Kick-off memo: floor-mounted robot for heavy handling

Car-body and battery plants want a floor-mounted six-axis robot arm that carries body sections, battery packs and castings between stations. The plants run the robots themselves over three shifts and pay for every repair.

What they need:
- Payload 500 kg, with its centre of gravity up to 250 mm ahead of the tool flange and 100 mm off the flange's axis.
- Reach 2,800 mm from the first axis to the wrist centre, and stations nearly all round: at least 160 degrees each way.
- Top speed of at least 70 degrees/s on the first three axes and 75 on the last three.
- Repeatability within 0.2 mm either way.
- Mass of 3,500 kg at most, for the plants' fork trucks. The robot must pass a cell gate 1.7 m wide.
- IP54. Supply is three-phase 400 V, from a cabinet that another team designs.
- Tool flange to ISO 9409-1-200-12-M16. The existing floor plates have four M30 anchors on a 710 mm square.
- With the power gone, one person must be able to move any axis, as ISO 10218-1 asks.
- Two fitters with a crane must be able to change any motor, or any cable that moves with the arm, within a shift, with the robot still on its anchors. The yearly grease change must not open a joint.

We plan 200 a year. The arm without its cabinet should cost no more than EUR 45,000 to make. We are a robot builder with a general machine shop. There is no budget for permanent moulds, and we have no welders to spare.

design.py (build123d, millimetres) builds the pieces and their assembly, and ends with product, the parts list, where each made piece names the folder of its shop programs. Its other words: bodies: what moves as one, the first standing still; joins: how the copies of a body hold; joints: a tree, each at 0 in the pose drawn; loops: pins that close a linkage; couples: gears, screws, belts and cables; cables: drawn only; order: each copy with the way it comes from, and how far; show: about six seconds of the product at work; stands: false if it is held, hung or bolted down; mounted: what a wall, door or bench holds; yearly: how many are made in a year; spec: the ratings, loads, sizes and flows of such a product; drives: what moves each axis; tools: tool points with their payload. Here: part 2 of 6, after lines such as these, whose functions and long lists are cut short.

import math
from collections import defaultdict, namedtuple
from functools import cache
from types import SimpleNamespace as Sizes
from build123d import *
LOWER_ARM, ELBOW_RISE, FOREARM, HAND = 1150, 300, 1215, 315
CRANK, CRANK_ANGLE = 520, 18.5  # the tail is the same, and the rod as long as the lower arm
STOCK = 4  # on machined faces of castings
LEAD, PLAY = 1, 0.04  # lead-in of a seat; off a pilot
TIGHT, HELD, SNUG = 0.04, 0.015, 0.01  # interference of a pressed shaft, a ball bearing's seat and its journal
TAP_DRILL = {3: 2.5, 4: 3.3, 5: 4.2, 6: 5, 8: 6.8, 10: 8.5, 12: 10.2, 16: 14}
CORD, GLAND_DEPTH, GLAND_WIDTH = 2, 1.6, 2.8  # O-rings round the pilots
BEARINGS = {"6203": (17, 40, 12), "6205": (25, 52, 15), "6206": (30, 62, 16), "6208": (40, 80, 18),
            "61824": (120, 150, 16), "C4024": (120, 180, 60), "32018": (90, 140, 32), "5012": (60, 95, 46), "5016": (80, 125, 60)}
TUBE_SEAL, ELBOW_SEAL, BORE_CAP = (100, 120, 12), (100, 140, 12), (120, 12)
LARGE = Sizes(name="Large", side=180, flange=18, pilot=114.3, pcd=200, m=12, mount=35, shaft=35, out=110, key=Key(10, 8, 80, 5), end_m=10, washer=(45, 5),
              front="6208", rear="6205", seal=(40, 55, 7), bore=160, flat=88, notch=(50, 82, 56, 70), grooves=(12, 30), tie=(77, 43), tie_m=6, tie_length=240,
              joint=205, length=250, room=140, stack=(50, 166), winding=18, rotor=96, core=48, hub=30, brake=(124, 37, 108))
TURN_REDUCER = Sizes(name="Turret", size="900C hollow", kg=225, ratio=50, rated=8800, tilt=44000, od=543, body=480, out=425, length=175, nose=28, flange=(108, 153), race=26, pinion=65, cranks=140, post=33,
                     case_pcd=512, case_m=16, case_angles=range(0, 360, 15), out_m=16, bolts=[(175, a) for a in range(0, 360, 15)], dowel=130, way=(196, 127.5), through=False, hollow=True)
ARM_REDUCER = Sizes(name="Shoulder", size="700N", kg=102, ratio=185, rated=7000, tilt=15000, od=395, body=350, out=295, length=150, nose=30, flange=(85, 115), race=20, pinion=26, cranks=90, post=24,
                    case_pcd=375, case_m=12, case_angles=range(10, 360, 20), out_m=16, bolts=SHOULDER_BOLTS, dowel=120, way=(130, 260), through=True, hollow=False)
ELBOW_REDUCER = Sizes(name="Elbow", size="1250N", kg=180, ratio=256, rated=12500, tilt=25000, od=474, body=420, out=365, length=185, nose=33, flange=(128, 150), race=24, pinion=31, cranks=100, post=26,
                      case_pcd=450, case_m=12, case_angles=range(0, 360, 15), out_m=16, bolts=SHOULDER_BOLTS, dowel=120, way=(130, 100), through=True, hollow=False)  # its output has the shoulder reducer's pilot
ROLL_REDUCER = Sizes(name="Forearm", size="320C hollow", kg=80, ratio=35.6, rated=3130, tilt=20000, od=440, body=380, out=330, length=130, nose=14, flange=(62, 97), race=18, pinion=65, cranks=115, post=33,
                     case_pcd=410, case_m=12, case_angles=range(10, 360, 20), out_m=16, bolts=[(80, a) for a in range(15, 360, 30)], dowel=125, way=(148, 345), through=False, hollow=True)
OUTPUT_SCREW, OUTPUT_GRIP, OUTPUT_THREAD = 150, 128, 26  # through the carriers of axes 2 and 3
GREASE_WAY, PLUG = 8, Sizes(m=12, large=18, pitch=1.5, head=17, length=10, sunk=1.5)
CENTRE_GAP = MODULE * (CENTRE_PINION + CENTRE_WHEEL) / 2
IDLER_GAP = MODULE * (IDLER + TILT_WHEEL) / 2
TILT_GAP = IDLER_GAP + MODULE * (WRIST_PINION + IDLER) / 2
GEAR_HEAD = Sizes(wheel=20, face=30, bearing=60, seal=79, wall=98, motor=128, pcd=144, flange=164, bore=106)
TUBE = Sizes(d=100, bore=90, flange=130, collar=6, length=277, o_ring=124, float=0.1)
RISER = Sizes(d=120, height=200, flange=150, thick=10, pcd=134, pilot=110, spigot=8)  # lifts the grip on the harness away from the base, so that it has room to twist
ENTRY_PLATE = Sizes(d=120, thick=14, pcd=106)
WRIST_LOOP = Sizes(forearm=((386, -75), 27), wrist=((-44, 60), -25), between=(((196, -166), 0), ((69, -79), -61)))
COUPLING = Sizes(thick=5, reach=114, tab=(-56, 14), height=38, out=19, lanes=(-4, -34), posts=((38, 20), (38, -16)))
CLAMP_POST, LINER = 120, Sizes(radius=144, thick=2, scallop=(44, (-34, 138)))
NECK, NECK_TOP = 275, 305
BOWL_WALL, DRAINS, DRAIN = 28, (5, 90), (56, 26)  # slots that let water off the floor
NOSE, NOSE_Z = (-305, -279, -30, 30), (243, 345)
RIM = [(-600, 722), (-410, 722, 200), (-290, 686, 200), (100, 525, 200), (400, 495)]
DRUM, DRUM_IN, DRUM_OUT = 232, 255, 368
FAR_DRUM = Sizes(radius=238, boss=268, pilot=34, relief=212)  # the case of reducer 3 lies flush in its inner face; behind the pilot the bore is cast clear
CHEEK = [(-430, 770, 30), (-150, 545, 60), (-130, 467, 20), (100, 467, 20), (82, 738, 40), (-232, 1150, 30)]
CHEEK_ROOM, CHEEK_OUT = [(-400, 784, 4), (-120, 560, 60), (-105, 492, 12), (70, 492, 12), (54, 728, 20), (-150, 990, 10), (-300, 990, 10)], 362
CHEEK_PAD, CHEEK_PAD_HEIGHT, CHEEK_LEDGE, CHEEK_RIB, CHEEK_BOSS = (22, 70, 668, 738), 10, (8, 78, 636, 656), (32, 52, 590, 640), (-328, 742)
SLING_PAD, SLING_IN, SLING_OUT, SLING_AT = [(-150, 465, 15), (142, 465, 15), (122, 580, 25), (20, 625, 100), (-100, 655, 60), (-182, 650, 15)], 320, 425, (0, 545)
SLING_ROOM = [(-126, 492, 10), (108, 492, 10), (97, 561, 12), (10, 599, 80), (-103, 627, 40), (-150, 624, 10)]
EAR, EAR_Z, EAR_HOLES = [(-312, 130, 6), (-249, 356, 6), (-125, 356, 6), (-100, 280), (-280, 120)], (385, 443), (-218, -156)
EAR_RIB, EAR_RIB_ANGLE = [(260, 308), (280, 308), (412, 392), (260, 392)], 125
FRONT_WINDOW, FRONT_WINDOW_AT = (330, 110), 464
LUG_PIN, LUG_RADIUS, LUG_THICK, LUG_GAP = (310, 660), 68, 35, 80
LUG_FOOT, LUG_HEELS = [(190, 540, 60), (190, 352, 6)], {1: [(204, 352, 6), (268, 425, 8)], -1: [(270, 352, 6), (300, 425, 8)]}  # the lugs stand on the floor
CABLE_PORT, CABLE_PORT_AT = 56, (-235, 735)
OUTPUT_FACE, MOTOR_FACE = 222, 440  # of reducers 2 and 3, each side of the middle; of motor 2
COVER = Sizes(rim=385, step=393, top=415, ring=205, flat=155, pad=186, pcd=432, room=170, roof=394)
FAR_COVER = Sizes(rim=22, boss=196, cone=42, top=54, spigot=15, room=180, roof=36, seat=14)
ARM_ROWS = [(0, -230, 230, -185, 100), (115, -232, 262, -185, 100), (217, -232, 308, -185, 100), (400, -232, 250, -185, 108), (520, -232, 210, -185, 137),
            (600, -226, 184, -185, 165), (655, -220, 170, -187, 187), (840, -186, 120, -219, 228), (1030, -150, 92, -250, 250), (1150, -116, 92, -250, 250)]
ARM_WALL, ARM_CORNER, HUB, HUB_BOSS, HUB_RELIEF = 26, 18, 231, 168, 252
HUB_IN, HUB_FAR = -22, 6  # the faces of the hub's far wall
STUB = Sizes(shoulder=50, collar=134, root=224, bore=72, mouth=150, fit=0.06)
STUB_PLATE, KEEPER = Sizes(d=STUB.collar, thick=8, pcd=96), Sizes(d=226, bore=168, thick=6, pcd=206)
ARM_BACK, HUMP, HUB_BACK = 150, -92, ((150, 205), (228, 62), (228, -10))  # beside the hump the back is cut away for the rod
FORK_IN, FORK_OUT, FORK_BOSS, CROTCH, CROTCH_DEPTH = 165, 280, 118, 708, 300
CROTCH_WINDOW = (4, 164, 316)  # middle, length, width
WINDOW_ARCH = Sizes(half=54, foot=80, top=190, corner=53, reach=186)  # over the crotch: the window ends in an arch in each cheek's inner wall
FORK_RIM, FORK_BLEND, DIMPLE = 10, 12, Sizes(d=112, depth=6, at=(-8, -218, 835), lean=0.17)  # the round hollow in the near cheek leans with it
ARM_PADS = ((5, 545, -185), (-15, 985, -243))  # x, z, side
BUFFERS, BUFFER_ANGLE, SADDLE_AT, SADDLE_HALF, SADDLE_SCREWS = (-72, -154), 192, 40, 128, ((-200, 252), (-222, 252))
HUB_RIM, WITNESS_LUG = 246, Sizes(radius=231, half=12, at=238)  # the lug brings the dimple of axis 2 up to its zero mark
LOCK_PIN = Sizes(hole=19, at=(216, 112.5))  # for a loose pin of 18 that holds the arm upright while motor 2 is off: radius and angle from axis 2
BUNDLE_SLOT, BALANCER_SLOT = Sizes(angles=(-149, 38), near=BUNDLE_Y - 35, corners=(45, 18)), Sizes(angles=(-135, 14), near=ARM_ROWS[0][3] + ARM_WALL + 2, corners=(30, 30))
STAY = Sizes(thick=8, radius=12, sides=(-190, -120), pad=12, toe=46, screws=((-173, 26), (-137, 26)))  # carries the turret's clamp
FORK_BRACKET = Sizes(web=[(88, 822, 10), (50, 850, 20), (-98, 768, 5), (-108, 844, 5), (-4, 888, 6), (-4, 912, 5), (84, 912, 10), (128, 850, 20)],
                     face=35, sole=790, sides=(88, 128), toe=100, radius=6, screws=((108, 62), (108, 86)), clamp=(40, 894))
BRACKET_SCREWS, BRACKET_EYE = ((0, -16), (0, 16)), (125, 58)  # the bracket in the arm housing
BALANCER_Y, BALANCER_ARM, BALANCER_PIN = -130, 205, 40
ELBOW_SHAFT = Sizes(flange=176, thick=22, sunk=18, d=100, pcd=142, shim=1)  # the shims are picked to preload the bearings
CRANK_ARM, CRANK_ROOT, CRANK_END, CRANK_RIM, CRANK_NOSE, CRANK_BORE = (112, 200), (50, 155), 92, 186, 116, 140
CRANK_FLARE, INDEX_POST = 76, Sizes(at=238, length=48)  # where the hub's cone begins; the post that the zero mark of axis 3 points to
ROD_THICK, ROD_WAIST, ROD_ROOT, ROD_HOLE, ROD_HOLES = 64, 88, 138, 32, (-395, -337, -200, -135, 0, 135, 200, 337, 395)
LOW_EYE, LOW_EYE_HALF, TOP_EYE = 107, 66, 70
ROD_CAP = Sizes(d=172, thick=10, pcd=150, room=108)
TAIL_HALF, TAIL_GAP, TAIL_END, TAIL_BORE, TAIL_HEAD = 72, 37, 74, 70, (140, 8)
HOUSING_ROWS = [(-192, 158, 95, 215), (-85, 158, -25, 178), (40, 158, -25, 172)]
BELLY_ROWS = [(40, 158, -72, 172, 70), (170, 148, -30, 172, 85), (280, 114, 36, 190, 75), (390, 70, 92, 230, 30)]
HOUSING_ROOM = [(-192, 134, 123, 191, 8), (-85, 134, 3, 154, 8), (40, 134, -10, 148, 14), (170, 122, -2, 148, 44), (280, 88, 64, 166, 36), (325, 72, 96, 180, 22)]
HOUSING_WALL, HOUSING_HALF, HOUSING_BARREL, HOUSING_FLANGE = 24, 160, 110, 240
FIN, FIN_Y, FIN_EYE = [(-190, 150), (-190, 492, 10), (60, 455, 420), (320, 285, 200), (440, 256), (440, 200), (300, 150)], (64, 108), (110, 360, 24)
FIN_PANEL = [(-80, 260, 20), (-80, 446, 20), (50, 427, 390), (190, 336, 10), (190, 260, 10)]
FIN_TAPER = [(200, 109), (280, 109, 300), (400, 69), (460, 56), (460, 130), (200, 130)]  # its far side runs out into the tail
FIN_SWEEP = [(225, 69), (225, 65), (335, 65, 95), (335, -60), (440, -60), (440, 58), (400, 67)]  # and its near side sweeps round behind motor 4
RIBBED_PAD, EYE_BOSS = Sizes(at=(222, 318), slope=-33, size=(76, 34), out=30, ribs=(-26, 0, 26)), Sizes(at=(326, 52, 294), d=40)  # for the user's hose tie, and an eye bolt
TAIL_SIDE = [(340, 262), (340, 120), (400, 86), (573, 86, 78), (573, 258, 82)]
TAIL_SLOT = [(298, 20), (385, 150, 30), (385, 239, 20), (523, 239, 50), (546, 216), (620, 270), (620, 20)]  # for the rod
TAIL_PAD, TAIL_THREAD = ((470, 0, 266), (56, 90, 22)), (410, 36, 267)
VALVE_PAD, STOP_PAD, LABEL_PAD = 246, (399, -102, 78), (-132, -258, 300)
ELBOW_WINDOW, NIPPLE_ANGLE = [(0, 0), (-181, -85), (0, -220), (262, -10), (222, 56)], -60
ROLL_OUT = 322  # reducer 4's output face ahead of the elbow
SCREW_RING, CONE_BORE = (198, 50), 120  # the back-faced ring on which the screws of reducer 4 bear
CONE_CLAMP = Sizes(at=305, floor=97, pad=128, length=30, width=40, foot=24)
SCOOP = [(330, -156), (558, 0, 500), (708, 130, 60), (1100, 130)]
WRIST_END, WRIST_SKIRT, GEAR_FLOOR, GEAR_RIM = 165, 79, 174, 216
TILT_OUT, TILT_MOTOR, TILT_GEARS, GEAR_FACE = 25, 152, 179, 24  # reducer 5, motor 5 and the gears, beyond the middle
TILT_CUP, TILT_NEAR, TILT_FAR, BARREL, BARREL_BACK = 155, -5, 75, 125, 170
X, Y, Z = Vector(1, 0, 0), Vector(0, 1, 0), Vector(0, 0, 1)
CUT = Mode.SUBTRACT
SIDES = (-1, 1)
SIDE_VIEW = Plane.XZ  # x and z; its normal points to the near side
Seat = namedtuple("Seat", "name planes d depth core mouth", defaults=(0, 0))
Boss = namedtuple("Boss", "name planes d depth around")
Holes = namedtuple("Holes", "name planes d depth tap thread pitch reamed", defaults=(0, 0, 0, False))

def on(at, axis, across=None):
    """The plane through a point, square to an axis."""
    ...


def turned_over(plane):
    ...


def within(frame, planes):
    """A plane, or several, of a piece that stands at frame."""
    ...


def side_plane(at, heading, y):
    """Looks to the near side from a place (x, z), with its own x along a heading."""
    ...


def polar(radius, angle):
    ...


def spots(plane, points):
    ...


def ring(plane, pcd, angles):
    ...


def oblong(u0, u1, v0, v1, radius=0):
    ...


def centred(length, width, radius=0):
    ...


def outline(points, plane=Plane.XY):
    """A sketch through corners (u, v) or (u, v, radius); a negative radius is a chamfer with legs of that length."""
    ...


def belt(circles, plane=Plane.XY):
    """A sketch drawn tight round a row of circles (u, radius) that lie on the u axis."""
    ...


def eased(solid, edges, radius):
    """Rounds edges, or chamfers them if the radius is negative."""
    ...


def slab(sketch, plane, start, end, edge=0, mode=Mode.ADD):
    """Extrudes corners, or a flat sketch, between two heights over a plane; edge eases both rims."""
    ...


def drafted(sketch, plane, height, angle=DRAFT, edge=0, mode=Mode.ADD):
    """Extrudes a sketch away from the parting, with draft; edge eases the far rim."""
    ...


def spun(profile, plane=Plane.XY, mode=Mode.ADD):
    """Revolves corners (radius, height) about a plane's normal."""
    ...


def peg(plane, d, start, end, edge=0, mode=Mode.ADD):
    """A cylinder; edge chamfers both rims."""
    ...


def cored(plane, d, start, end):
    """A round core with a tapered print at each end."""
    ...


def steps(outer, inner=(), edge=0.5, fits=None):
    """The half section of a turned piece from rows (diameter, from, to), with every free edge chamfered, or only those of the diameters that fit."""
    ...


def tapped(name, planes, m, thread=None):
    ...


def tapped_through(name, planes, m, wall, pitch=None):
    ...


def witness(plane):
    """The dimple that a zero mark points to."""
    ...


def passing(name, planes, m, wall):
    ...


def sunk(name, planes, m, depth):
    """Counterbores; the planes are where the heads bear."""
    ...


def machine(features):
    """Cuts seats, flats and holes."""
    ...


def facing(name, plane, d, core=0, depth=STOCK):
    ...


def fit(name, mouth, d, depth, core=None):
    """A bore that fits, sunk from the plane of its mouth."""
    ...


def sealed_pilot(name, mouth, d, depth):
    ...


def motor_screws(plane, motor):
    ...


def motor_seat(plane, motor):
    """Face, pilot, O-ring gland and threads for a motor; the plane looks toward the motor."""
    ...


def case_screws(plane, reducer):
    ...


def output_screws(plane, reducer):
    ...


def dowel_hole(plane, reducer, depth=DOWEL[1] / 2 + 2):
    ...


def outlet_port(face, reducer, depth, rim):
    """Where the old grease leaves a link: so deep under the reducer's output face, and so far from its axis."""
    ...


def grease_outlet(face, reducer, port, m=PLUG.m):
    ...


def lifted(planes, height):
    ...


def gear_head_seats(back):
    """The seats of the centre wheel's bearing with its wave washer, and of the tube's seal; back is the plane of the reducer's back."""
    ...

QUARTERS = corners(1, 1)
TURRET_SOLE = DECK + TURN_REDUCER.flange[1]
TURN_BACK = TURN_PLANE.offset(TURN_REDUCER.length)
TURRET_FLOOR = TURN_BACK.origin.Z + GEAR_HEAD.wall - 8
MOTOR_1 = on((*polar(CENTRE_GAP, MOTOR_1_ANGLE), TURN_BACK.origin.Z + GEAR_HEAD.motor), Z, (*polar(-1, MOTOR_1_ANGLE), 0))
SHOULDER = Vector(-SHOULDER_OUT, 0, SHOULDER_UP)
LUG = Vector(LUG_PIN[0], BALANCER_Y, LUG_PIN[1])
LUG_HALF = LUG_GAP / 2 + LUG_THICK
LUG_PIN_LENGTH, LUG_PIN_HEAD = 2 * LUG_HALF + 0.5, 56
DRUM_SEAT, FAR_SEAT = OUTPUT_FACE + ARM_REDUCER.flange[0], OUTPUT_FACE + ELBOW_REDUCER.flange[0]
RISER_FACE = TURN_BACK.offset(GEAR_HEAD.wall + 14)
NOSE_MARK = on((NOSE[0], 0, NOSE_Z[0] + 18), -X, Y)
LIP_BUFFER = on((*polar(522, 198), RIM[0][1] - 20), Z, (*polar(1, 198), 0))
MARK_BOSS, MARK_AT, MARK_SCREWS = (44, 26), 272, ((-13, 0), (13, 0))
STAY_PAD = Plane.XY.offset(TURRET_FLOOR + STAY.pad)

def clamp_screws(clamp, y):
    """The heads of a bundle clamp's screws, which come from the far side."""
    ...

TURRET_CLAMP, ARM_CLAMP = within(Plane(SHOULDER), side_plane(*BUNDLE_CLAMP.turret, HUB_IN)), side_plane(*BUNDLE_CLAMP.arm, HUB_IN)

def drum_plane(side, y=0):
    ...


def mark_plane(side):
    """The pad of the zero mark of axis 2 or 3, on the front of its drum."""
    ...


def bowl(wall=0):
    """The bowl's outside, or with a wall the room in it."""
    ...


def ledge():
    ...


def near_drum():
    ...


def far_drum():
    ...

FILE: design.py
@cache
def turret_casting():
    with BuildPart() as part:
        add(bowl())
        slab([*RIM, (RIM[-1][0], 900), (RIM[0][0], 900)], SIDE_VIEW, -500, 500, mode=CUT)
        add(ledge())
        spun([(0, TURRET_SOLE - STOCK), (NECK, TURRET_SOLE - STOCK), (NECK, NECK_TOP - 3), (NECK - 3, NECK_TOP), (0, NECK_TOP)])
        slab(oblong(*NOSE, 6), Plane.XY, *NOSE_Z)  # meets the stop blocks, and carries the zero mark of axis 1
        slab(oblong(NOSE[0], 15 - NECK, *NOSE[2:], 6), Plane.XY, TURRET_SOLE + 6, NOSE_Z[1], 4)
        for i, j in QUARTERS:
            slab([(i * x, j * y, *radius) for x, y, *radius in EAR], Plane.XY, *EAR_Z, -3)
            slab(EAR_RIB, Plane(Rot(0, 0, j * (90 + i * (EAR_RIB_ANGLE - 90))) * SIDE_VIEW.location), -12, 12)
        add(bowl(BOWL_WALL), mode=CUT)
        slab(Face(Wire([Edge.make_ellipse(FRONT_WINDOW[0] / 2, FRONT_WINDOW[1] / 2)])), on((0, 0, FRONT_WINDOW_AT), X), -520, -250, mode=CUT)
        slab(belt([(-44, 36), (0, 32)]), LIP_BUFFER, -30, 0, -4)
        peg(LIP_BUFFER, 56, 0, 30, mode=CUT)
        for side in SIDES:
            slab(CHEEK, SIDE_VIEW, *sorted((-side * (DRUM_IN + 3), -side * CHEEK_OUT)), -5)
            slab(SLING_PAD, SIDE_VIEW, *sorted((-side * SLING_IN, -side * SLING_OUT)), -4)
            slab(CHEEK_ROOM, SIDE_VIEW, *sorted((-side * 240, -side * (CHEEK_OUT - BOWL_WALL))), mode=CUT)
            slab(SLING_ROOM, SIDE_VIEW, *sorted((-side * (CHEEK_OUT - BOWL_WALL), -side * (SLING_OUT - BOWL_WALL))), mode=CUT)
            (near_drum if side < 0 else far_drum)()
            peg(on((CABLE_PORT_AT[0], 0, CABLE_PORT_AT[1]), Y * side), CABLE_PORT, 280, 420, mode=CUT)
            x, z = LUG_PIN
            slab([*LUG_FOOT, *LUG_HEELS[side], (x + 124, z + LUG_RADIUS, LUG_RADIUS), (x - LUG_RADIUS, z + LUG_RADIUS, LUG_RADIUS), (x - LUG_RADIUS, z - 20, 60)], SIDE_VIEW,
                 *sorted((-BALANCER_Y + side * LUG_GAP / 2, -BALANCER_Y + side * LUG_HALF)), -3)
        for pad, height in ((CHEEK_PAD, CHEEK_PAD_HEIGHT), (CHEEK_LEDGE, 22), (CHEEK_RIB, 14)):  # for the user's hose clamp
            slab(oblong(*pad, 8), SIDE_VIEW, CHEEK_OUT - 10, CHEEK_OUT + height)
        peg(on((CHEEK_BOSS[0], 0, CHEEK_BOSS[1]), -Y), 46, CHEEK_OUT - 10, CHEEK_OUT + 14)
        for angle in DRAINS:
            slab(centred(*DRAIN, 10), on(Z * (TURRET_FLOOR + DRAIN[1] / 2 - 2), (*polar(1, angle), 0), (*polar(1, angle + 90), 0)), 272, 380, mode=CUT)
        slab(oblong(STAY.sides[0] - 4, STAY.sides[1] + 4, HUB_IN, STAY.toe + 4, 8), STAY_PAD, -STAY.pad - 6, 0)
        peg(RISER_FACE, 170, TURRET_FLOOR - RISER_FACE.origin.Z - 20, STOCK)
        slab(centred(LARGE.side + 4, LARGE.side + 4, 14), MOTOR_1, -50, STOCK)
        chamber = TURN_REDUCER.body / 2 - STOCK
        spun([(0, -80), (chamber, -80), (chamber, GEAR_HEAD.bearing - 6), (chamber - 6, GEAR_HEAD.bearing), (92, GEAR_HEAD.bearing), (88, GEAR_HEAD.bearing - STOCK), (TUBE.d / 2 + 2, GEAR_HEAD.bearing - STOCK),
              (TUBE.d / 2 + 2, GEAR_HEAD.motor), (0, GEAR_HEAD.motor)], TURN_BACK, CUT)
        peg(MOTOR_1, LARGE.pilot - 2 * STOCK, -90, 10, mode=CUT)
    return part.part


TURRET_PLUGS = ring(Plane.XY.offset(TURRET_FLOOR - 2), 260, (130, 200))
RISER_SCREWS, ENTRY_SCREWS = (ring(Plane.XY, pcd, range(0, 360, 90)) for pcd in (RISER.pcd, ENTRY_PLATE.pcd))
SLING_BUSH = Sizes(d=48, head=60, bore=33, collar=4)


def cover_screws(plane):
    return ring(plane, COVER.pcd, range(0, 360, 45))


def lock_pin_hole(face, wall):
    """Runs in line through shoulder cover, near drum and lower arm when the arm is upright."""
    return Holes("Lock pin hole", spots(face, [polar(*LOCK_PIN.at)]), LOCK_PIN.hole, wall + 1)


def plug_holes(planes, wall):
    return tapped_through("Grease ports", planes, PLUG.m, wall, PLUG.pitch)


def turret_cuts():
    sole, lug = on((0, 0, TURRET_SOLE), -Z), on(LUG - Y * (LUG_HALF - 1), -Y)
    face, seat, far, room = drum_plane(-1, DRUM_OUT), drum_plane(-1, DRUM_SEAT), drum_plane(1, FAR_SEAT), ARM_REDUCER.od + 3
    cuts = [facing("Sole", sole, 2 * NECK + 4, TURN_REDUCER.body - 2 * STOCK), *sealed_pilot("Reducer 1 pilot", sole, TURN_REDUCER.body, TURN_REDUCER.length - TURN_REDUCER.flange[1] + 3),
            *gear_head_seats(TURN_BACK), *motor_seat(MOTOR_1, LARGE), tapped("Reducer 1 screws", case_screws(sole, TURN_REDUCER), 16), Seat("Plug seats", TURRET_PLUGS, 24, 3), plug_holes(TURRET_PLUGS, 30),
            facing("Riser face", RISER_FACE, RISER.flange + 2, TUBE.d + 4), *sealed_pilot("Riser pilot", RISER_FACE, RISER.pilot, RISER.spigot + 2),
            tapped("Riser screws", lifted(RISER_SCREWS, RISER_FACE.origin.Z), 5, 12), tapped("Zero mark screws", spots(NOSE_MARK, MARK_SCREWS), 5),
            Seat("Balancer pin seat", [lug], LUG_PIN_HEAD + 4, 1.5), fit("Balancer pin bore", lug, BALANCER_PIN, LUG_THICK, 0), fit("Balancer pin bore", on(LUG + Y * LUG_HALF, Y), BALANCER_PIN, LUG_THICK + 1, 0),
            tapped("Buffer screw", [LIP_BUFFER], 8), tapped("Stay screws", spots(STAY_PAD, STAY.screws), 8),
            tapped("Hose clamp thread", [on((sum(CHEEK_PAD[:2]) / 2, -CHEEK_OUT - CHEEK_PAD_HEIGHT, sum(CHEEK_PAD[2:]) / 2), -Y)], 10),
            facing("Near drum face", face, 2 * DRUM + 4, room - 2 * STOCK), *sealed_pilot("Cover pilot", face, room, DRUM_OUT - DRUM_SEAT - STOCK),
            Seat("Reducer 2 seat", [seat], room, STOCK, ARM_REDUCER.body - 2 * STOCK), *sealed_pilot("Reducer 2 pilot", seat, ARM_REDUCER.body, DRUM_SEAT - DRUM_IN + 1),
            tapped("Reducer 2 screws", case_screws(seat, ARM_REDUCER), 12), tapped("Cover screws", cover_screws(face), 8), lock_pin_hole(face, DRUM_OUT - DRUM_IN),
            facing("Far drum face", far, 2 * FAR_DRUM.radius + 4, ELBOW_REDUCER.body - 2 * STOCK), fit("Reducer 3 pilot", far, ELBOW_REDUCER.body, FAR_DRUM.pilot + 1),
            tapped("Reducer 3 screws", case_screws(far, ELBOW_REDUCER), 12, 26)]
    for side in SIDES:
        sling = on((SLING_AT[0], side * (SLING_OUT - 1), SLING_AT[1]), Y * side)
        cuts += [Seat("Sling bush face", [sling], SLING_BUSH.head + 2, 1.5), fit("Sling bush bore", sling, SLING_BUSH.d, BOWL_WALL, 0),
                 tapped("Fork pocket screws", [on((end * x, side * EAR[1][1], sum(EAR_Z) / 2), Y * side) for x in EAR_HOLES for end in SIDES], 16),
                 tapped("Zero mark screws", spots(mark_plane(side), MARK_SCREWS), 5)]
    return cuts


def make_turret():
    with BuildPart() as part:
        add(turret_casting())
        machine(turret_cuts())
    return part.part


@cache
def shoulder_cover_outside():
    """z = 0 is the face that bears on the drum."""
    rim, step, top, pad = (y - DRUM_OUT for y in (COVER.rim, COVER.step, COVER.top, MOTOR_FACE))
    spigot = (ARM_REDUCER.od + 3) / 2
    with BuildPart() as part:
        spun([(0, -10 - STOCK), (spigot + STOCK, -10 - STOCK), (spigot + STOCK + 1, -STOCK), (DRUM + STOCK, -STOCK), (DRUM + STOCK - 0.5, rim - 6), (DRUM - 3, rim), (COVER.ring + 1, rim),
              (COVER.ring, step), (COVER.flat, top), (0, top)])
        drafted(centred(COVER.pad + 4, COVER.pad + 4, 14), Plane.XY.offset(top - 5), pad - top + 5 + STOCK, 3)
    return part.part


@cache
def shoulder_cover_rooms():
    """The hollow, with the prints of its core."""
    wide, roof, pad, hole = ARM_REDUCER.body / 2 - STOCK, COVER.roof - DRUM_OUT, MOTOR_FACE - DRUM_OUT, LARGE.pilot / 2 - STOCK
    with BuildPart() as part:
        spun([(0, -60), (wide - 3, -60), (wide, -STOCK), (wide - 1, 12), (COVER.flat - 10, roof), (86, roof), (78, pad - 26), (hole + 1, pad - 22), (hole - 2, pad + 40), (0, pad + 40)])
    return part.part


def shoulder_cover_turning():
    """What the lathe leaves. The cover centres on the reducer's case, and this bore and the motor's pilot are cut in one chucking."""
    pad, floor = MOTOR_FACE - DRUM_OUT, OUTPUT_FACE + ARM_REDUCER.length + 2 - DRUM_OUT
    return steps([(ARM_REDUCER.od + 3 - 5 * PLAY, -10, 0), (2 * DRUM, 0, pad)],
                 [(ARM_REDUCER.body, -10, floor), (LARGE.pilot, floor, pad - GLAND_DEPTH), (LARGE.pilot + 2 * GLAND_WIDTH, pad - GLAND_DEPTH, pad)], LEAD)


COVER_PLUGS = spots(Plane.XY.offset(COVER.top - DRUM_OUT - 2), [(0, 124), (0, -124)])
COVER_SCREWS = cover_screws(Plane.XY.offset(8))


def shoulder_cover_cuts():
    return [passing("Cover screws", lifted(COVER_SCREWS, 9), 8, 17), motor_seat(Plane.XY.offset(MOTOR_FACE - DRUM_OUT), LARGE)[-1], sunk("Cover screw seats", COVER_SCREWS, 8, 9.5),
            Seat("Plug seats", COVER_PLUGS, 24, 2.5), plug_holes(COVER_PLUGS, 20), lock_pin_hole(Plane.XY.offset(COVER.rim - DRUM_OUT), COVER.rim - DRUM_OUT)]


def make_shoulder_cover():
    with BuildPart() as part:
        add(shoulder_cover_outside())
        add(shoulder_cover_rooms(), mode=CUT)
        spun(shoulder_cover_turning(), mode=Mode.INTERSECT)
        machine(shoulder_cover_cuts())
    return part.part


FAR_COVER_TOP = Plane.XY.offset(FAR_COVER.top)
FAR_COVER_HEADS, FAR_COVER_PLUGS = case_screws(Plane.XY.offset(FAR_COVER.seat), ELBOW_REDUCER), spots(FAR_COVER_TOP, [(0, 140), (0, -140)])


@cache
def far_cover_outside():
    """z = 0 is the face that bears on the flange of reducer 3."""
    c, out = FAR_COVER, FAR_DRUM.radius + STOCK
    with BuildPart() as part:
        spun([(0, -STOCK), (out, -STOCK), (out - 1, c.rim + 3), (c.boss + STOCK, c.cone + 3), (c.boss + STOCK - 0.5, c.top + STOCK), (0, c.top + STOCK)])
    return part.part


@cache
def far_cover_rooms():
    """The hollow, with the prints of its core."""
    c, wide, hole = FAR_COVER, ELBOW_REDUCER.body / 2 - STOCK, LARGE.pilot / 2 - STOCK
    with BuildPart() as part:
        spun([(0, -50), (wide - 3, -50), (wide, -STOCK), (wide - 0.5, c.spigot - STOCK), (c.room, c.spigot - STOCK), (c.room - 1, c.roof, -5), (hole, c.roof),
              (hole - 2, c.top + 40), (0, c.top + 40)])
    return part.part


def far_cover_profile():
    """Centres on the reducer's case; this bore and the motor's pilot are cut in one chucking."""
    c, out, case, pilot = FAR_COVER, FAR_DRUM.radius, ELBOW_REDUCER.body / 2, LARGE.pilot / 2
    gland_floor = c.top - GLAND_DEPTH
    return [(case + GLAND_WIDTH, 0), (out - LEAD, 0), (out, LEAD), (out, c.rim), (c.boss, c.cone), (c.boss, c.top - LEAD), (c.boss - LEAD, c.top), (pilot + GLAND_WIDTH, c.top),
            (pilot + GLAND_WIDTH, gland_floor), (pilot + LEAD, gland_floor), (pilot, gland_floor - LEAD), (pilot, c.spigot),
            (case, c.spigot), (case, GLAND_DEPTH + LEAD), (case + LEAD, GLAND_DEPTH), (case + GLAND_WIDTH, GLAND_DEPTH)]


def far_cover_cuts():
    wall = FAR_COVER.top - FAR_COVER.roof
    return [tapped_through("Motor screws", motor_screws(FAR_COVER_TOP, LARGE), LARGE.m, wall), sunk("Case screw seats", FAR_COVER_HEADS, 12, 21),
            passing("Case screws", FAR_COVER_HEADS, 12, FAR_COVER.seat), plug_holes(FAR_COVER_PLUGS, wall)]


def make_far_shoulder_cover():
    with BuildPart() as part:
        add(far_cover_outside())
        add(far_cover_rooms(), mode=CUT)
        spun(far_cover_profile(), mode=Mode.INTERSECT)
        machine(far_cover_cuts())
    return part.part


# ================================================================ Lower arm
BALANCER_ANGLE = math.degrees(math.atan2(LUG.Z - SHOULDER.Z, LUG.X - SHOULDER.X))  # the pin lies in line with the lugs when the arm is upright
ARM_PIN = Vector(polar(BALANCER_ARM, BALANCER_ANGLE)[0], BALANCER_Y, polar(BALANCER_ARM, BALANCER_ANGLE)[1])
ARM_NEAR = ARM_ROWS[0][3]
ARM_PIN_FACE = on((ARM_PIN.X, ARM_NEAR + 1, ARM_PIN.Z), -Y)
ARM_PIN_LENGTH, PIN_HEAD, INNER_LUG = 100, 5, (28, 50)  # the lug's faces, from the balancer's middle
ARM_PIN_SEAT = on(ARM_PIN + Y * (INNER_LUG[1] - PIN_HEAD), Y)
ARM_BUFFERS = [on((polar(HUB + 6, BUFFER_ANGLE)[0], y, polar(HUB + 6, BUFFER_ANGLE)[1]), (polar(1, BUFFER_ANGLE)[0], 0, polar(1, BUFFER_ANGLE)[1]), Y) for y in BUFFERS]
STUB_END = on(Y * (STUB.shoulder + BEARINGS["C4024"][2] - 0.5), Y)
ARM_OUTLET = outlet_port(on(-Y * OUTPUT_FACE, -Y), ARM_REDUCER, 18, HUB_BOSS)
FLANGE_SEAT = Sizes(d=ELBOW_SHAFT.flange + 8, depth=ELBOW_SHAFT.sunk + ELBOW_SHAFT.shim)
FORK_PAD, FORK_CLAMP = Plane.XY.offset(FORK_BRACKET.sole), side_plane(FORK_BRACKET.clamp, 90, FORK_BRACKET.face)


def flange_seat(side):
    return on((0, side * (FORK_OUT - FLANGE_SEAT.depth), LOWER_ARM), Y * side)


def arm_section(z, front, back, near, far, wall=0, corner=ARM_CORNER):
    return outline(oblong(front + wall, back - wall, near + wall, far - wall, corner), Plane.XY.offset(z))


def fork_gap(wall=0):
    """The U between the cheeks, seen from the front."""
    half, top = FORK_IN + wall, CROTCH + CROTCH_DEPTH
    bottom = Edge.make_ellipse(half, CROTCH_DEPTH + wall, Plane.XY.shift_origin((0, top, 0)), 180, 360)
    return Face(Wire([bottom, *Wire.make_polygon([(half, top), (half, 1400), (-half, 1400), (-half, top)], close=False).edges()]))


def back_relief(wall=0):
    return oblong(ARM_BACK - wall, 400, HUMP - wall, 400, 20 + wall)


def rod_way(wall=0):
    """Seen from the side."""
    return [*((x - wall, z - wall / 2) for x, z in HUB_BACK), (400, HUB_BACK[-1][1] - wall / 2), (400, HUB_BACK[0][1] + 10), (ARM_BACK + 20, HUB_BACK[0][1] + 10)]


def hub_slot(slot):
    """Opens the hub's rim between two angles, from its far wall to a near side."""
    fan, width = (slot.angles[0], -90, -30, slot.angles[1]), HUB_IN - slot.near
    solid = extrude(outline([*(polar(300, angle) for angle in fan), *(polar(150, angle) for angle in fan[::-1])]), width, dir=Z, mode=Mode.PRIVATE).solid()
    for height, corner in zip((0, width), slot.corners):
        solid = eased(solid, [e for angle in slot.angles for e in solid.edges().filter_by(Axis((0, 0, 0), polar(1, angle))) if abs(e.center().Z - height) < 1e-3], corner)
    return solid.moved(SIDE_VIEW.offset(-HUB_IN).location)


@cache
def lower_arm_casting():
    along_y, front_view, elbow = on((0, 0, 0), Y), on((0, 0, 0), X), on(Z * LOWER_ARM, Y)
    with BuildPart() as room:
        loft([arm_section(*row, ARM_WALL, -8) for row in ARM_ROWS], ruled=True)
        peg(elbow, 2 * (FORK_BOSS - ARM_WALL + 2), -ARM_ROWS[-1][4] + ARM_WALL, ARM_ROWS[-1][4] - ARM_WALL)
        peg(elbow, ELBOW_SHAFT.d + 40, -300, 300, mode=CUT)
        slab(fork_gap(ARM_WALL - 4), front_view, -300, 300, mode=CUT)
        slab(back_relief(ARM_WALL), Plane.XY, 180, 900, mode=CUT)
        slab(rod_way(ARM_WALL), SIDE_VIEW, -200, ARM_WALL - HUMP, mode=CUT)
        peg(along_y, 2 * (HUB_RELIEF + ARM_WALL), HUB_IN, 200, 12, mode=CUT)
        peg(along_y, 2 * (HUB - ARM_WALL - 2), ARM_NEAR + ARM_WALL + 1, HUB_IN, 5)
        add(hub_slot(BALANCER_SLOT))
        add(hub_slot(BUNDLE_SLOT))
        x, length, width = CROTCH_WINDOW
        slab(oblong(x - length / 2, x + length / 2, -width / 2, width / 2, 60), Plane.XY, CROTCH - 60, CROTCH + CROTCH_DEPTH)
        front, back, foot, top = x - WINDOW_ARCH.half, x + WINDOW_ARCH.half, CROTCH + WINDOW_ARCH.foot, CROTCH + WINDOW_ARCH.top
        slab([(front, foot), (back, foot), (back, top, WINDOW_ARCH.corner), (front, top, WINDOW_ARCH.corner)], SIDE_VIEW, -WINDOW_ARCH.reach, WINDOW_ARCH.reach)
    with BuildPart() as part:
        loft([arm_section(*row) for row in ARM_ROWS], ruled=True)
        slab(fork_gap(), front_view, -300, 300, mode=CUT)
        fillet([e for e in part.edges() if e.center().Z > CROTCH - 1 and abs(e.center().Y) < FORK_IN + 1 and e.bounding_box().size.Z > 1], FORK_RIM)
        spun([(0, HUB_FAR), (HUB - 10, HUB_FAR), (HUB_RELIEF, 40), (HUB_RELIEF, 200), (0, 200)], along_y, CUT)
        spun([(0, ARM_NEAR), (HUB, ARM_NEAR, ARM_CORNER - 2), (HUB, HUB_FAR, -10), (0, HUB_FAR)], along_y)
        journal, end, collar = BEARINGS["C4024"][0] / 2 + STOCK, STUB_END.origin.Y + STOCK, STUB.collar / 2
        spun([(0, 0), (STUB.root / 2 + 20, 0), (STUB.root / 2 + 20, HUB_FAR), (STUB.root / 2, HUB_FAR), (collar, STUB.shoulder - 6), (collar, STUB.shoulder + STOCK), (journal, STUB.shoulder + STOCK),
              (journal, end), (0, end)], along_y)
        slab(back_relief(), Plane.XY, HUB_BACK[0][1], 900, mode=CUT)
        slab(rod_way(), SIDE_VIEW, -200, -HUMP, mode=CUT)
        for side in SIDES:
            peg(on((0, 0, LOWER_ARM), Y * side), 2 * FORK_BOSS, FORK_IN - 1, FORK_OUT, 6)
        under = [(e, e.position_at(0.5) - elbow.origin) for e in part.edges()]
        fillet([e for e, p in under if abs(math.hypot(p.X, p.Z) - FORK_BOSS) < 0.1 and abs(abs(p.Y) - ARM_ROWS[-1][4]) < 0.1], FORK_BLEND)
        peg(along_y, 2 * HUB_BOSS, -HUB_RIM - STOCK, ARM_NEAR + 10, 3)
        slab(oblong(-WITNESS_LUG.radius, 10 - HUB_BOSS, -WITNESS_LUG.half, WITNESS_LUG.half, 5), SIDE_VIEW, -ARM_NEAR - 20, HUB_RIM - 1, 2)
        for x, z, y in ARM_PADS:  # pads for the user's hose clamps
            slab(oblong(x - 52, x + 52, z - 18, z + 18, 17), SIDE_VIEW, -y - 12, -y + 12, 3)
        spun([(0, -DIMPLE.depth), (DIMPLE.d / 2 - DIMPLE.depth, -DIMPLE.depth), (DIMPLE.d / 2 + 4, 4), (0, 4)], on(DIMPLE.at, (0, -1, -DIMPLE.lean)), CUT)
        saddle = on((SADDLE_AT, ARM_NEAR, 0), -Y)  # stop blocks for axis 2 are screwed to its ends
        slab([(-SADDLE_HALF, 222, 14), (SADDLE_HALF, 222, 14), (SADDLE_HALF, 282, 14), (0, 325, 300), (-SADDLE_HALF, 282, 14)], saddle, -10, 52, -4)
        slab([(-92, 246, 12), (92, 246, 12), (92, 272, 10), (0, 300, 220), (-92, 272, 10)], saddle, 12, 70, mode=CUT)
        for plane in ARM_BUFFERS:
            peg(plane, 66, -24, 0, 4)
        add(room.part, mode=CUT)
        slab(belt([(0, 75), (BALANCER_ARM, 42)]), Plane(Rot(0, -BALANCER_ANGLE, 0) * SIDE_VIEW.location), -BALANCER_Y - INNER_LUG[1], -BALANCER_Y - INNER_LUG[0], -2)
        peg(ARM_PIN_SEAT, LUG_PIN_HEAD + 6, 0, PIN_HEAD + 1, mode=CUT)
        slab(oblong(BALANCER_ARM - 36, HUB + 40, -36, 36, 30), Plane(Rot(0, -BALANCER_ANGLE, 0) * SIDE_VIEW.location), -30, 60, mode=CUT)  # lets the pin out with the arm in place
        peg(along_y, 110, ARM_NEAR + 5, BALANCER_Y + 49)
        peg(on(ARM_PIN, Y), 80, ARM_NEAR - BALANCER_Y, -27, 3)
        slab(oblong(FORK_BRACKET.sides[0] + 2, FORK_BRACKET.sides[1] + 2, FORK_BRACKET.face + 8, FORK_BRACKET.toe + 2, 8), FORK_PAD, CROTCH - FORK_BRACKET.sole, 0)
        spun([(0, -300), (ARM_REDUCER.out / 2 - STOCK, -300), (ARM_REDUCER.out / 2 - STOCK, -OUTPUT_FACE - STOCK), (58, -OUTPUT_FACE - STOCK), (52, ARM_NEAR - 8), (30, ARM_NEAR - 8),
              (30, -70), (STUB.mouth / 2 + 14, -70), (STUB.mouth / 2 + 14, HUB_IN), (STUB.mouth / 2, HUB_IN), (STUB.bore / 2, STUB.shoulder - 16), (STUB.bore / 2, 130), (0, 130)], along_y, CUT)
        peg(elbow, ELBOW_SHAFT.d - 2 * STOCK, -300, 300, mode=CUT)
        for side in SIDES:  # the flange seats are cored, which thins the ears
            peg(flange_seat(side), FLANGE_SEAT.d - 2 * STOCK, STOCK, FLANGE_SEAT.depth + 1, mode=CUT)
    return part.part


def elbow_screws(plane):
    return ring(plane, ELBOW_SHAFT.pcd, range(0, 360, 45))


def stub_screws(plane):
    return ring(plane, STUB_PLATE.pcd, range(0, 360, 60))

def lower_arm_cuts():
    output, journal = on(-Y * OUTPUT_FACE, -Y), BEARINGS["C4024"][0]
    rim, deep = HUB_RIM - OUTPUT_FACE, FLANGE_SEAT.depth
    cuts = [facing("Rim", output.offset(rim), 2 * HUB_BOSS + 2, ARM_REDUCER.out - 2 * STOCK),
            Seat("Reducer 2 pilot", [output.offset(STOCK)], ARM_REDUCER.out, rim - STOCK, ARM_REDUCER.out - 2 * STOCK, rim - STOCK), Seat("Reducer 2 face", [output], ARM_REDUCER.out, STOCK, 100),
            tapped("Reducer 2 screws", output_screws(output, ARM_REDUCER), 16, OUTPUT_THREAD), dowel_hole(output, ARM_REDUCER), *grease_outlet(output, ARM_REDUCER, ARM_OUTLET),
            witness(on((-WITNESS_LUG.radius, -WITNESS_LUG.at, 0), -X)), lock_pin_hole(on(Y * ARM_NEAR, -Y), ARM_WALL),
            facing("Stub end", STUB_END, journal + 14, STUB.bore), Boss("Bearing journal", [on(Y * STUB.shoulder, Y)], journal + STUB.fit, STUB_END.origin.Y - STUB.shoulder, STUB.collar + 2),
            tapped("Stub plate screws", stub_screws(STUB_END), 8), passing("Bundle clamp screws", clamp_screws(ARM_CLAMP, HUB_FAR), 6, HUB_FAR - HUB_IN),
            tapped("Stop screws", [on((SADDLE_AT + side * SADDLE_HALF, y, z), X * side) for side in SIDES for y, z in SADDLE_SCREWS], 10),
            Seat("Washer seat", [ARM_PIN_FACE], LUG_PIN_HEAD + 4, 1.5), fit("Balancer pin bore", ARM_PIN_FACE, BALANCER_PIN, ARM_PIN_LENGTH + 1, 0),
            tapped("Buffer screws", ARM_BUFFERS, 8), tapped("Bracket screws", spots(FORK_PAD, FORK_BRACKET.screws), 8),
            tapped("Hose clamp threads", [on((x + u, y - 12, z), -Y) for x, z, y in ARM_PADS for u in (-34, 34)], 10, 16)]
    for side in SIDES:
        seat = flange_seat(side)
        cuts += [Seat("Shaft flange recess", [seat.offset(STOCK)], FLANGE_SEAT.d, deep - STOCK + 0.5, FLANGE_SEAT.d - 2 * STOCK),
                 Seat("Shaft flange seat", [seat], FLANGE_SEAT.d, STOCK, ELBOW_SHAFT.d - 2 * STOCK), fit("Elbow shaft bore", seat, ELBOW_SHAFT.d, FORK_OUT - deep - FORK_IN + 2),
                 tapped("Elbow shaft screws", elbow_screws(seat), 12)]
    return cuts


def make_lower_arm():
    with BuildPart() as part:
        add(lower_arm_casting())
        machine(lower_arm_cuts())
    return part.part


# ================================================================ Crank and rod
CRANK_PARTING, CRANK_ROOF = CRANK_ARM[1], OUTPUT_FACE - 50
CRANK_TIP = on(Y * STUB.shoulder, -Y)
CRANK_WALL, CRANK_ROOM = 22, [(152, -114, 20), (430, -78, 20), (430, 78, 20), (152, 114, 20)]  # the arm is a closed box
CRANK_CONE_ROOM = (112, 136)  # its radii in the hub's cone, whose wall is thick enough to feed the bearing's shoulder as it freezes
CRANK_FRONT = (-X).rotate(Axis.Y, CRANK_ANGLE)
CRANK_OUTLET = outlet_port(on(Y * OUTPUT_FACE, Y), ELBOW_REDUCER, 14, CRANK_RIM)
INDEX_SEAT = on(Y * INDEX_POST.at + CRANK_FRONT * (CRANK_RIM - 1), CRANK_FRONT, Y)
CRANK_CLAMPS = [(x, z) for x in (215, 400) for z in (-42, 42)]  # drain holes


def keeper_screws(plane):
    return ring(plane, KEEPER.pcd, range(0, 360, 60))


@cache
def crank_outside():
    """Along +x from axis 2."""
    along_y, (near, far), tip = on((0, 0, 0), Y), CRANK_ARM, STUB.shoulder - STOCK
    with BuildPart() as part:
        drafted(belt([CRANK_ROOT, (CRANK, CRANK_END)]), on(Y * far, -Y), far - near, edge=-5)
        spun([(0, tip), (CRANK_NOSE, tip), (CRANK_NOSE + 1, CRANK_FLARE), (CRANK_RIM, far), (CRANK_RIM - 1.5, DRUM_IN - 5 + STOCK), (ARM_REDUCER.out / 2 - 2, DRUM_IN - 5 + STOCK),
              (ARM_REDUCER.out / 2 - STOCK, OUTPUT_FACE + STOCK), (0, OUTPUT_FACE + STOCK)], along_y)
        spun([(0, near - STOCK), (66, near - STOCK), (68, far), (66, far + 2 * STOCK), (0, far + 2 * STOCK)], on(X * CRANK, Y))
    return part.part


@cache
def crank_rooms():
    (_, race, width), tip, bore = BEARINGS["C4024"], STUB.shoulder - STOCK, CRANK_BORE / 2
    seat, shoulder = race / 2 - STOCK, race / 2 - 8
    with BuildPart() as part:
        spun([(0, tip - 50), (seat - 3, tip - 50), (seat, tip), (seat, tip + width), (shoulder, tip + width), (shoulder, tip + width + 18), (CRANK_CONE_ROOM[0], tip + width + 26), (CRANK_CONE_ROOM[1], CRANK_ROOF, -10),
              (bore, CRANK_ROOF, -7), (bore, OUTPUT_FACE + STOCK), (bore - 3, 290), (0, 290)], on((0, 0, 0), Y))
        slab(CRANK_ROOM, on((0, 0, 0), Y), CRANK_ARM[0] + CRANK_WALL, CRANK_ARM[1] - CRANK_WALL, -5)
        peg(on(Y * (CRANK_ARM[0] + 40), X), 32, 90, 170)
        spun([(0, CRANK_ARM[0] - 50), (21, CRANK_ARM[0] - 50), (24, CRANK_ARM[0] + 30), (0, CRANK_ARM[0] + 30)], on(X * 320, Y))
        cored(on(X * CRANK, Y), BEARINGS["5016"][0] - 2 * STOCK, CRANK_ARM[0] - STOCK, CRANK_ARM[1] + 2 * STOCK)
    return part.part


def crank_cuts():
    output, (near, far), pin, (_, race, width) = on(Y * OUTPUT_FACE, Y), CRANK_ARM, BEARINGS["5016"][0], BEARINGS["C4024"]
    rim, back = DRUM_IN - 5 - OUTPUT_FACE, on((CRANK, far + STOCK, 0), Y)
    return [Holes("Drain holes", [*spots(on(Y * far, Y), CRANK_CLAMPS), *spots(on(Y * near, -Y), CRANK_CLAMPS)], 8, CRANK_WALL + 4), facing("Rim", output.offset(rim), 2 * CRANK_RIM + 2, ARM_REDUCER.out - 2 * STOCK),
            Seat("Reducer 3 pilot", [output.offset(STOCK)], ARM_REDUCER.out, rim - STOCK, ARM_REDUCER.out - 2 * STOCK, rim - STOCK), Seat("Reducer 3 face", [output], ARM_REDUCER.out, STOCK, CRANK_BORE),
            facing("Plate face", back, 138, pin - 2 * STOCK), facing("Nose face", CRANK_TIP, 2 * CRANK_NOSE + 8, race - 2 * STOCK),
            fit("Bearing seat", CRANK_TIP, race - TIGHT, width), tapped("Keeper screws", keeper_screws(CRANK_TIP), 6),
            facing("Collar face", on((CRANK, near, 0), -Y), 138, pin - 2 * STOCK), fit("Crank pin bore", on((CRANK, near, 0), -Y), pin, far + STOCK - near + 1),
            tapped("Reducer 3 screws", output_screws(output, ELBOW_REDUCER), 16, OUTPUT_THREAD), dowel_hole(output, ELBOW_REDUCER), *grease_outlet(output, ELBOW_REDUCER, CRANK_OUTLET),
            tapped("Index post thread", [INDEX_SEAT], 6, 14)]


def make_crank():
    with BuildPart() as part:
        add(crank_outside())
        add(crank_rooms(), mode=CUT)
        machine(crank_cuts())
    return part.part


ROD_CAP_SCREWS = range(0, 360, 45)


@cache
def rod_outside():
    """Along +z from the lower eye."""
    edge = [(ROD_ROOT / 2 + 16, 40), (ROD_ROOT / 2 + 14, 58, 24), (ROD_ROOT / 2 - 6, 100, 70), (ROD_ROOT / 2 - 10, 170, 900), (ROD_WAIST / 2, 440, 1500), (ROD_WAIST / 2, LOWER_ARM - 440, 1500), (ROD_ROOT / 2 - 8, LOWER_ARM - 130, 600), (ROD_ROOT / 2 - 14, LOWER_ARM - 20)]
    with BuildPart() as part:
        drafted([*edge, *[(-p[0], *p[1:]) for p in edge[::-1]]], SIDE_VIEW, ROD_THICK / 2 - 1, 6, edge=-5)
        mirror(about=SIDE_VIEW)
        for z, radius, half in ((0, LOW_EYE, LOW_EYE_HALF), (LOWER_ARM, TOP_EYE, ROD_THICK / 2)):
            spun([(0, -half - STOCK), (radius - 3, -half - STOCK, -2), (radius, 0), (radius - 3, half + 1, -2), (0, half + 1)], on(Z * z, Y))
    return part.part


@cache
def rod_rooms():
    with BuildPart() as part:
        cored(on((0, 0, 0), Y), BEARINGS["5016"][1] - 15, -LOW_EYE_HALF - STOCK, LOW_EYE_HALF + 1)
        cored(on(Z * LOWER_ARM, Y), BEARINGS["5012"][1] - 11, -ROD_THICK / 2 - STOCK, ROD_THICK / 2 + 1)
    return part.part


def rod_cuts():
    low, top = on(-Y * LOW_EYE_HALF, -Y), on((0, -ROD_THICK / 2, LOWER_ARM), -Y)
    (_, large, wide), (_, small, narrow) = BEARINGS["5016"], BEARINGS["5012"]
    return [facing("Lower eye face", low, 2 * LOW_EYE + 2, large - 15), fit("Lower bearing seat", low, large, LOW_EYE_HALF + wide / 2, large - 15),
            facing("Upper eye face", top, 2 * TOP_EYE + 2, small - 11), fit("Upper bearing seat", top, small - TIGHT, (ROD_THICK + narrow) / 2, small - 11),
            tapped("Cap screws", ring(low, ROD_CAP.pcd, ROD_CAP_SCREWS), 6),
            Holes("Lightening holes", [on((0, 1 - ROD_THICK / 2, LOWER_ARM / 2 + z), -Y) for z in ROD_HOLES], ROD_HOLE, ROD_THICK)]


def make_rod():
    with BuildPart() as part:
        add(rod_outside())
        add(rod_rooms(), mode=CUT)
        machine(rod_cuts())
    return part.part


# ================================================================ Arm housing
TAIL = Vector(polar(CRANK, CRANK_ANGLE)[0], 0, polar(CRANK, CRANK_ANGLE)[1])
ROLL_PLANE = on((-ROLL_OUT, 0, ELBOW_RISE), X)  # reducer 4
ROLL_BACK = ROLL_PLANE.offset(ROLL_REDUCER.length)
MOTOR_4 = on(ROLL_BACK.offset(GEAR_HEAD.motor).origin - Y * CENTRE_GAP, X, Z)
MOTOR_4_FACE = Sizes(d=228, at=(8, 11, 0))  # the corner in the tail's shadow is cast low
POINTER_FACE = on((-205, -HOUSING_FLANGE - 13, ELBOW_RISE), -Y)
POINTER_SCREWS = ((0, -11), (0, 11))
HOUSING_BRACKET = on((150, 0, 184), Z, -X)
NIPPLE_WAY = Vector(polar(1, NIPPLE_ANGLE)[0], 0, polar(1, NIPPLE_ANGLE)[1])
NIPPLES = [on(NIPPLE_WAY * (HOUSING_BARREL + 2) + Y * side * (HOUSING_HALF - ELBOW_SEAL[2] - 1), NIPPLE_WAY, Y) for side in SIDES]  # each feeds between a bearing and its seal
HOUSING_PLUGS = spots(ROLL_BACK.offset(GEAR_HEAD.bearing + HOUSING_WALL - 2), [(-30, 118), (136, 0)])


def cross_section(x, y0, y1, z0, z1, below, above):
    """With the radii of its lower and its upper corners."""
    return outline([(y0, z0, below), (y1, z0, below), (y1, z1, above), (y0, z1, above)], on(X * x, X))


def fin():
    with BuildPart(mode=Mode.PRIVATE) as sweep:
        slab(FIN, SIDE_VIEW, -FIN_Y[1], TAIL_HALF)
        slab(FIN_SWEEP, Plane.XY, 160, 400, mode=Mode.INTERSECT)
    with BuildPart(mode=Mode.PRIVATE) as part:
        slab(FIN, SIDE_VIEW, -FIN_Y[1], -FIN_Y[0], -6)
        slab(FIN_TAPER, Plane.XY, 100, 400, mode=CUT)
        slab(FIN_PANEL, SIDE_VIEW, -FIN_Y[0] - 8, 10 - FIN_Y[0], -3, CUT)
        peg(on((FIN_EYE[0], 0, FIN_EYE[1]), Y), FIN_EYE[2], 0, 200, mode=CUT)
        add(sweep.part)
        pad, (length, width) = side_plane(RIBBED_PAD.at, RIBBED_PAD.slope, FIN_Y[0]), RIBBED_PAD.size
        slab(centred(length, width, 6), pad, -10, RIBBED_PAD.out)
        for plane in spots(pad, [(u, 0) for u in RIBBED_PAD.ribs]):
            slab(centred(10, width + 10, 4), plane, -10, RIBBED_PAD.out + 5)
        peg(Plane(EYE_BOSS.at), EYE_BOSS.d, -40, 0, 3)
    return part.part


@cache
def arm_housing_casting():
    wall, face = HOUSING_WALL, ROLL_REDUCER.flange[1] - ROLL_REDUCER.length
    with BuildPart() as part:
        loft([cross_section(x, -half, half, z0, z1, 18, -10) for x, half, z0, z1 in HOUSING_ROWS], ruled=True)
        loft([cross_section(x, -half, half, z0, z1, radius, -10) for x, half, z0, z1, radius in BELLY_ROWS])
        peg(on((0, 0, 0), Y), 2 * HOUSING_BARREL, -HOUSING_HALF - STOCK, HOUSING_HALF + STOCK, 3)
        slab(TAIL_SIDE, SIDE_VIEW, 1 - TAIL_HALF, TAIL_HALF - 1, 10)
        peg(on(TAIL, Y), 2 * TAIL_END, -TAIL_HALF - STOCK, TAIL_HALF + STOCK, 2)
        slab(centred(*TAIL_PAD[1]), Plane(TAIL_PAD[0]), -16, 0, -4)
        add(fin())
        slab(centred(82, 56, 12), on(STOP_PAD, -Y), -57, 2, 5)  # takes the stop block of axis 3
        for plane in NIPPLES:
            peg(plane, 20, -10, 0, 1)
        loft([cross_section(x, -half, half, z0, z1, -corner, -8) for x, half, z0, z1, corner in HOUSING_ROOM], ruled=True, mode=CUT)
        roof = GEAR_HEAD.bearing + wall
        spun([(0, face - STOCK), (HOUSING_FLANGE, face - STOCK), (HOUSING_FLANGE, 8, -4), (212, 10), (172, roof, -10), (88, roof), (84, GEAR_HEAD.wall), (0, GEAR_HEAD.wall)], ROLL_BACK)
        peg(MOTOR_4, 164, -128, -10)
        slab(oblong(-40, 40, -110, -60), MOTOR_4, -50, -32)
        pad = outline(centred(LARGE.side + 2, LARGE.side + 2, 14))
        slab(pad, MOTOR_4, -34, -1)
        slab((pad & Face(Wire.make_circle(MOTOR_4_FACE.d / 2 - 1, Plane(MOTOR_4_FACE.at)))).face(), MOTOR_4, -1, STOCK)
        slab(oblong(-80, 80, 186, VALVE_PAD, 8), ROLL_BACK, -16, 42, 4)  # pad for the user's valves
        slab(centred(34, 48, 6), POINTER_FACE, -24, 0)
        slab(centred(44, 84, 14), on(LABEL_PAD, -Y), -24, 0, 3)
        slab(centred(30, 60, 10), HOUSING_BRACKET, -24, 0)
        pilot = ROLL_REDUCER.body / 2 - STOCK
        spun([(0, -60), (pilot, -60), (pilot, 8), (156, GEAR_HEAD.bearing), (92, GEAR_HEAD.bearing), (88, GEAR_HEAD.bearing - STOCK), (TUBE.d / 2 + 2, GEAR_HEAD.bearing - STOCK),
              (TUBE.d / 2 + 2, GEAR_HEAD.wall + 5), (0, GEAR_HEAD.wall + 5)], ROLL_BACK, CUT)
        peg(MOTOR_4, LARGE.pilot - 2 * STOCK, -GEAR_HEAD.motor + 4, 10, mode=CUT)
        for side in SIDES:  # bosses for the elbow bearings
            peg(on((0, 0, 0), Y * side), 2 * HOUSING_BARREL - 32, 100, HOUSING_HALF - 12, 4)
        peg(on((0, 0, 0), Y), 2 * (HOUSING_BARREL - wall), -101, 101, 6, mode=CUT)
        peg(on((0, 0, 0), Y), BORE_CAP[0] - 2 * STOCK, -200, 200, mode=CUT)
        slab(ELBOW_WINDOW, SIDE_VIEW, -62, 62, mode=CUT)  # harness windows
        slab(oblong(-55, 130, -56, 52, 30), Plane.XY, 100, 200, mode=CUT)
        slab(TAIL_SLOT, SIDE_VIEW, -TAIL_GAP, TAIL_GAP, mode=CUT)
        peg(on(TAIL, Y), TAIL_BORE - 2 * STOCK, -100, 100, mode=CUT)
    return part.part


def arm_housing_cuts():
    face, (_, race, width) = turned_over(ROLL_PLANE.offset(ROLL_REDUCER.flange[1])), BEARINGS["32018"]
    cuts = [facing("Flange face", face, 2 * HOUSING_FLANGE + 4, ROLL_REDUCER.body - 2 * STOCK), *sealed_pilot("Reducer 4 pilot", face, ROLL_REDUCER.body, 36), *gear_head_seats(ROLL_BACK),
            facing("Motor face", spots(MOTOR_4, [MOTOR_4_FACE.at[:2]])[0], MOTOR_4_FACE.d, 76), *motor_seat(MOTOR_4, LARGE)[1:],
            *(Seat(name, [plane], 24, 2.5) for name, plane in zip(("Filler seat", "Vent seat"), HOUSING_PLUGS)), plug_holes(HOUSING_PLUGS, HOUSING_WALL),
            tapped("Reducer 4 screws", case_screws(face, ROLL_REDUCER), 12), tapped("Pointer screws", spots(POINTER_FACE, POINTER_SCREWS), 6),
            tapped("Valve pad threads", [on((-178, y, ELBOW_RISE + VALVE_PAD), Z) for y in (-55, 55)], 10), tapped("Bracket screws", spots(HOUSING_BRACKET, BRACKET_SCREWS), 8),
            tapped("Hose clamp thread", [Plane(TAIL_THREAD)], 8, 12), tapped("Eye bolt thread", [Plane(EYE_BOSS.at)], 16, 28),
            Holes("Grease ways", NIPPLES, TAP_DRILL[6], HOUSING_BARREL + 4 - race / 2), tapped("Nipple threads", NIPPLES, 6, 8)]
    core, deep = BORE_CAP[0] - 2 * STOCK, width + ELBOW_SEAL[2] + 2
    for side in SIDES:
        end, cheek = on(Y * side * HOUSING_HALF, Y * side), on(TAIL + Y * side * TAIL_HALF, Y * side)
        cuts += [facing("Elbow face", end, 2 * HOUSING_BARREL + 2, core), fit("Elbow bearing seat", end, race - TIGHT, deep, core), fit("Bore cap seat", end.offset(-deep), BORE_CAP[0], BORE_CAP[1] + 3),
                 facing("Tail face", cheek, 2 * TAIL_END + 2, TAIL_BORE - 2 * STOCK), fit("Tail pin bore", cheek, TAIL_BORE, TAIL_HALF - TAIL_GAP + 1)]
    return [*cuts, facing("Stop seat", on(STOP_PAD, -Y), 100, depth=2), tapped("Stop screws", spots(on(STOP_PAD, -Y), [(-20, 0), (20, 0)]), 12, 20)]


def make_arm_housing():
    with BuildPart() as part:
        add(arm_housing_casting())
        machine(arm_housing_cuts())
    return part.part


# ================================================================ Forearm
WRIST_AHEAD = FOREARM - ROLL_OUT
TILT_PLANE = on((-WRIST_AHEAD, TILT_OUT, 0), Y)  # reducer 5
MOTOR_5 = on((TILT_GAP - WRIST_AHEAD, TILT_MOTOR, 0), -Y, Z)
IDLER_PLANE = on((IDLER_GAP - WRIST_AHEAD, GEAR_FLOOR, 0), Y)
GEAR_RIM_PLANE = on((-WRIST_AHEAD, GEAR_RIM, 0), Y)
FOREARM_FLANGE = SCREW_RING[1]
CONE_CLAMP_FLOOR, CONE_CLAMP_HEAD = on((-CONE_CLAMP.at, 0, -CONE_CLAMP.floor), Z), on((-CONE_CLAMP.at, 0, -CONE_CLAMP.pad), -Z)
CLAMP_Y = TILT_NEAR - LINER.thick
FOREARM_CLAMP = within(Plane(-X * WRIST_AHEAD), side_plane(*WRIST_LOOP.forearm, CLAMP_Y))
POST_PADS = spots(FOREARM_CLAMP.offset(-COUPLING.thick - CLAMP_POST), COUPLING.posts)
SCOOP_WAY = Vector(SCOOP[0][0] - SCOOP[1][0], SCOOP[1][1] - SCOOP[0][1])
SCOOP_FACE = on((-SCOOP[0][0], SCOOP[0][1], 0), Z.cross(SCOOP_WAY), SCOOP_WAY)
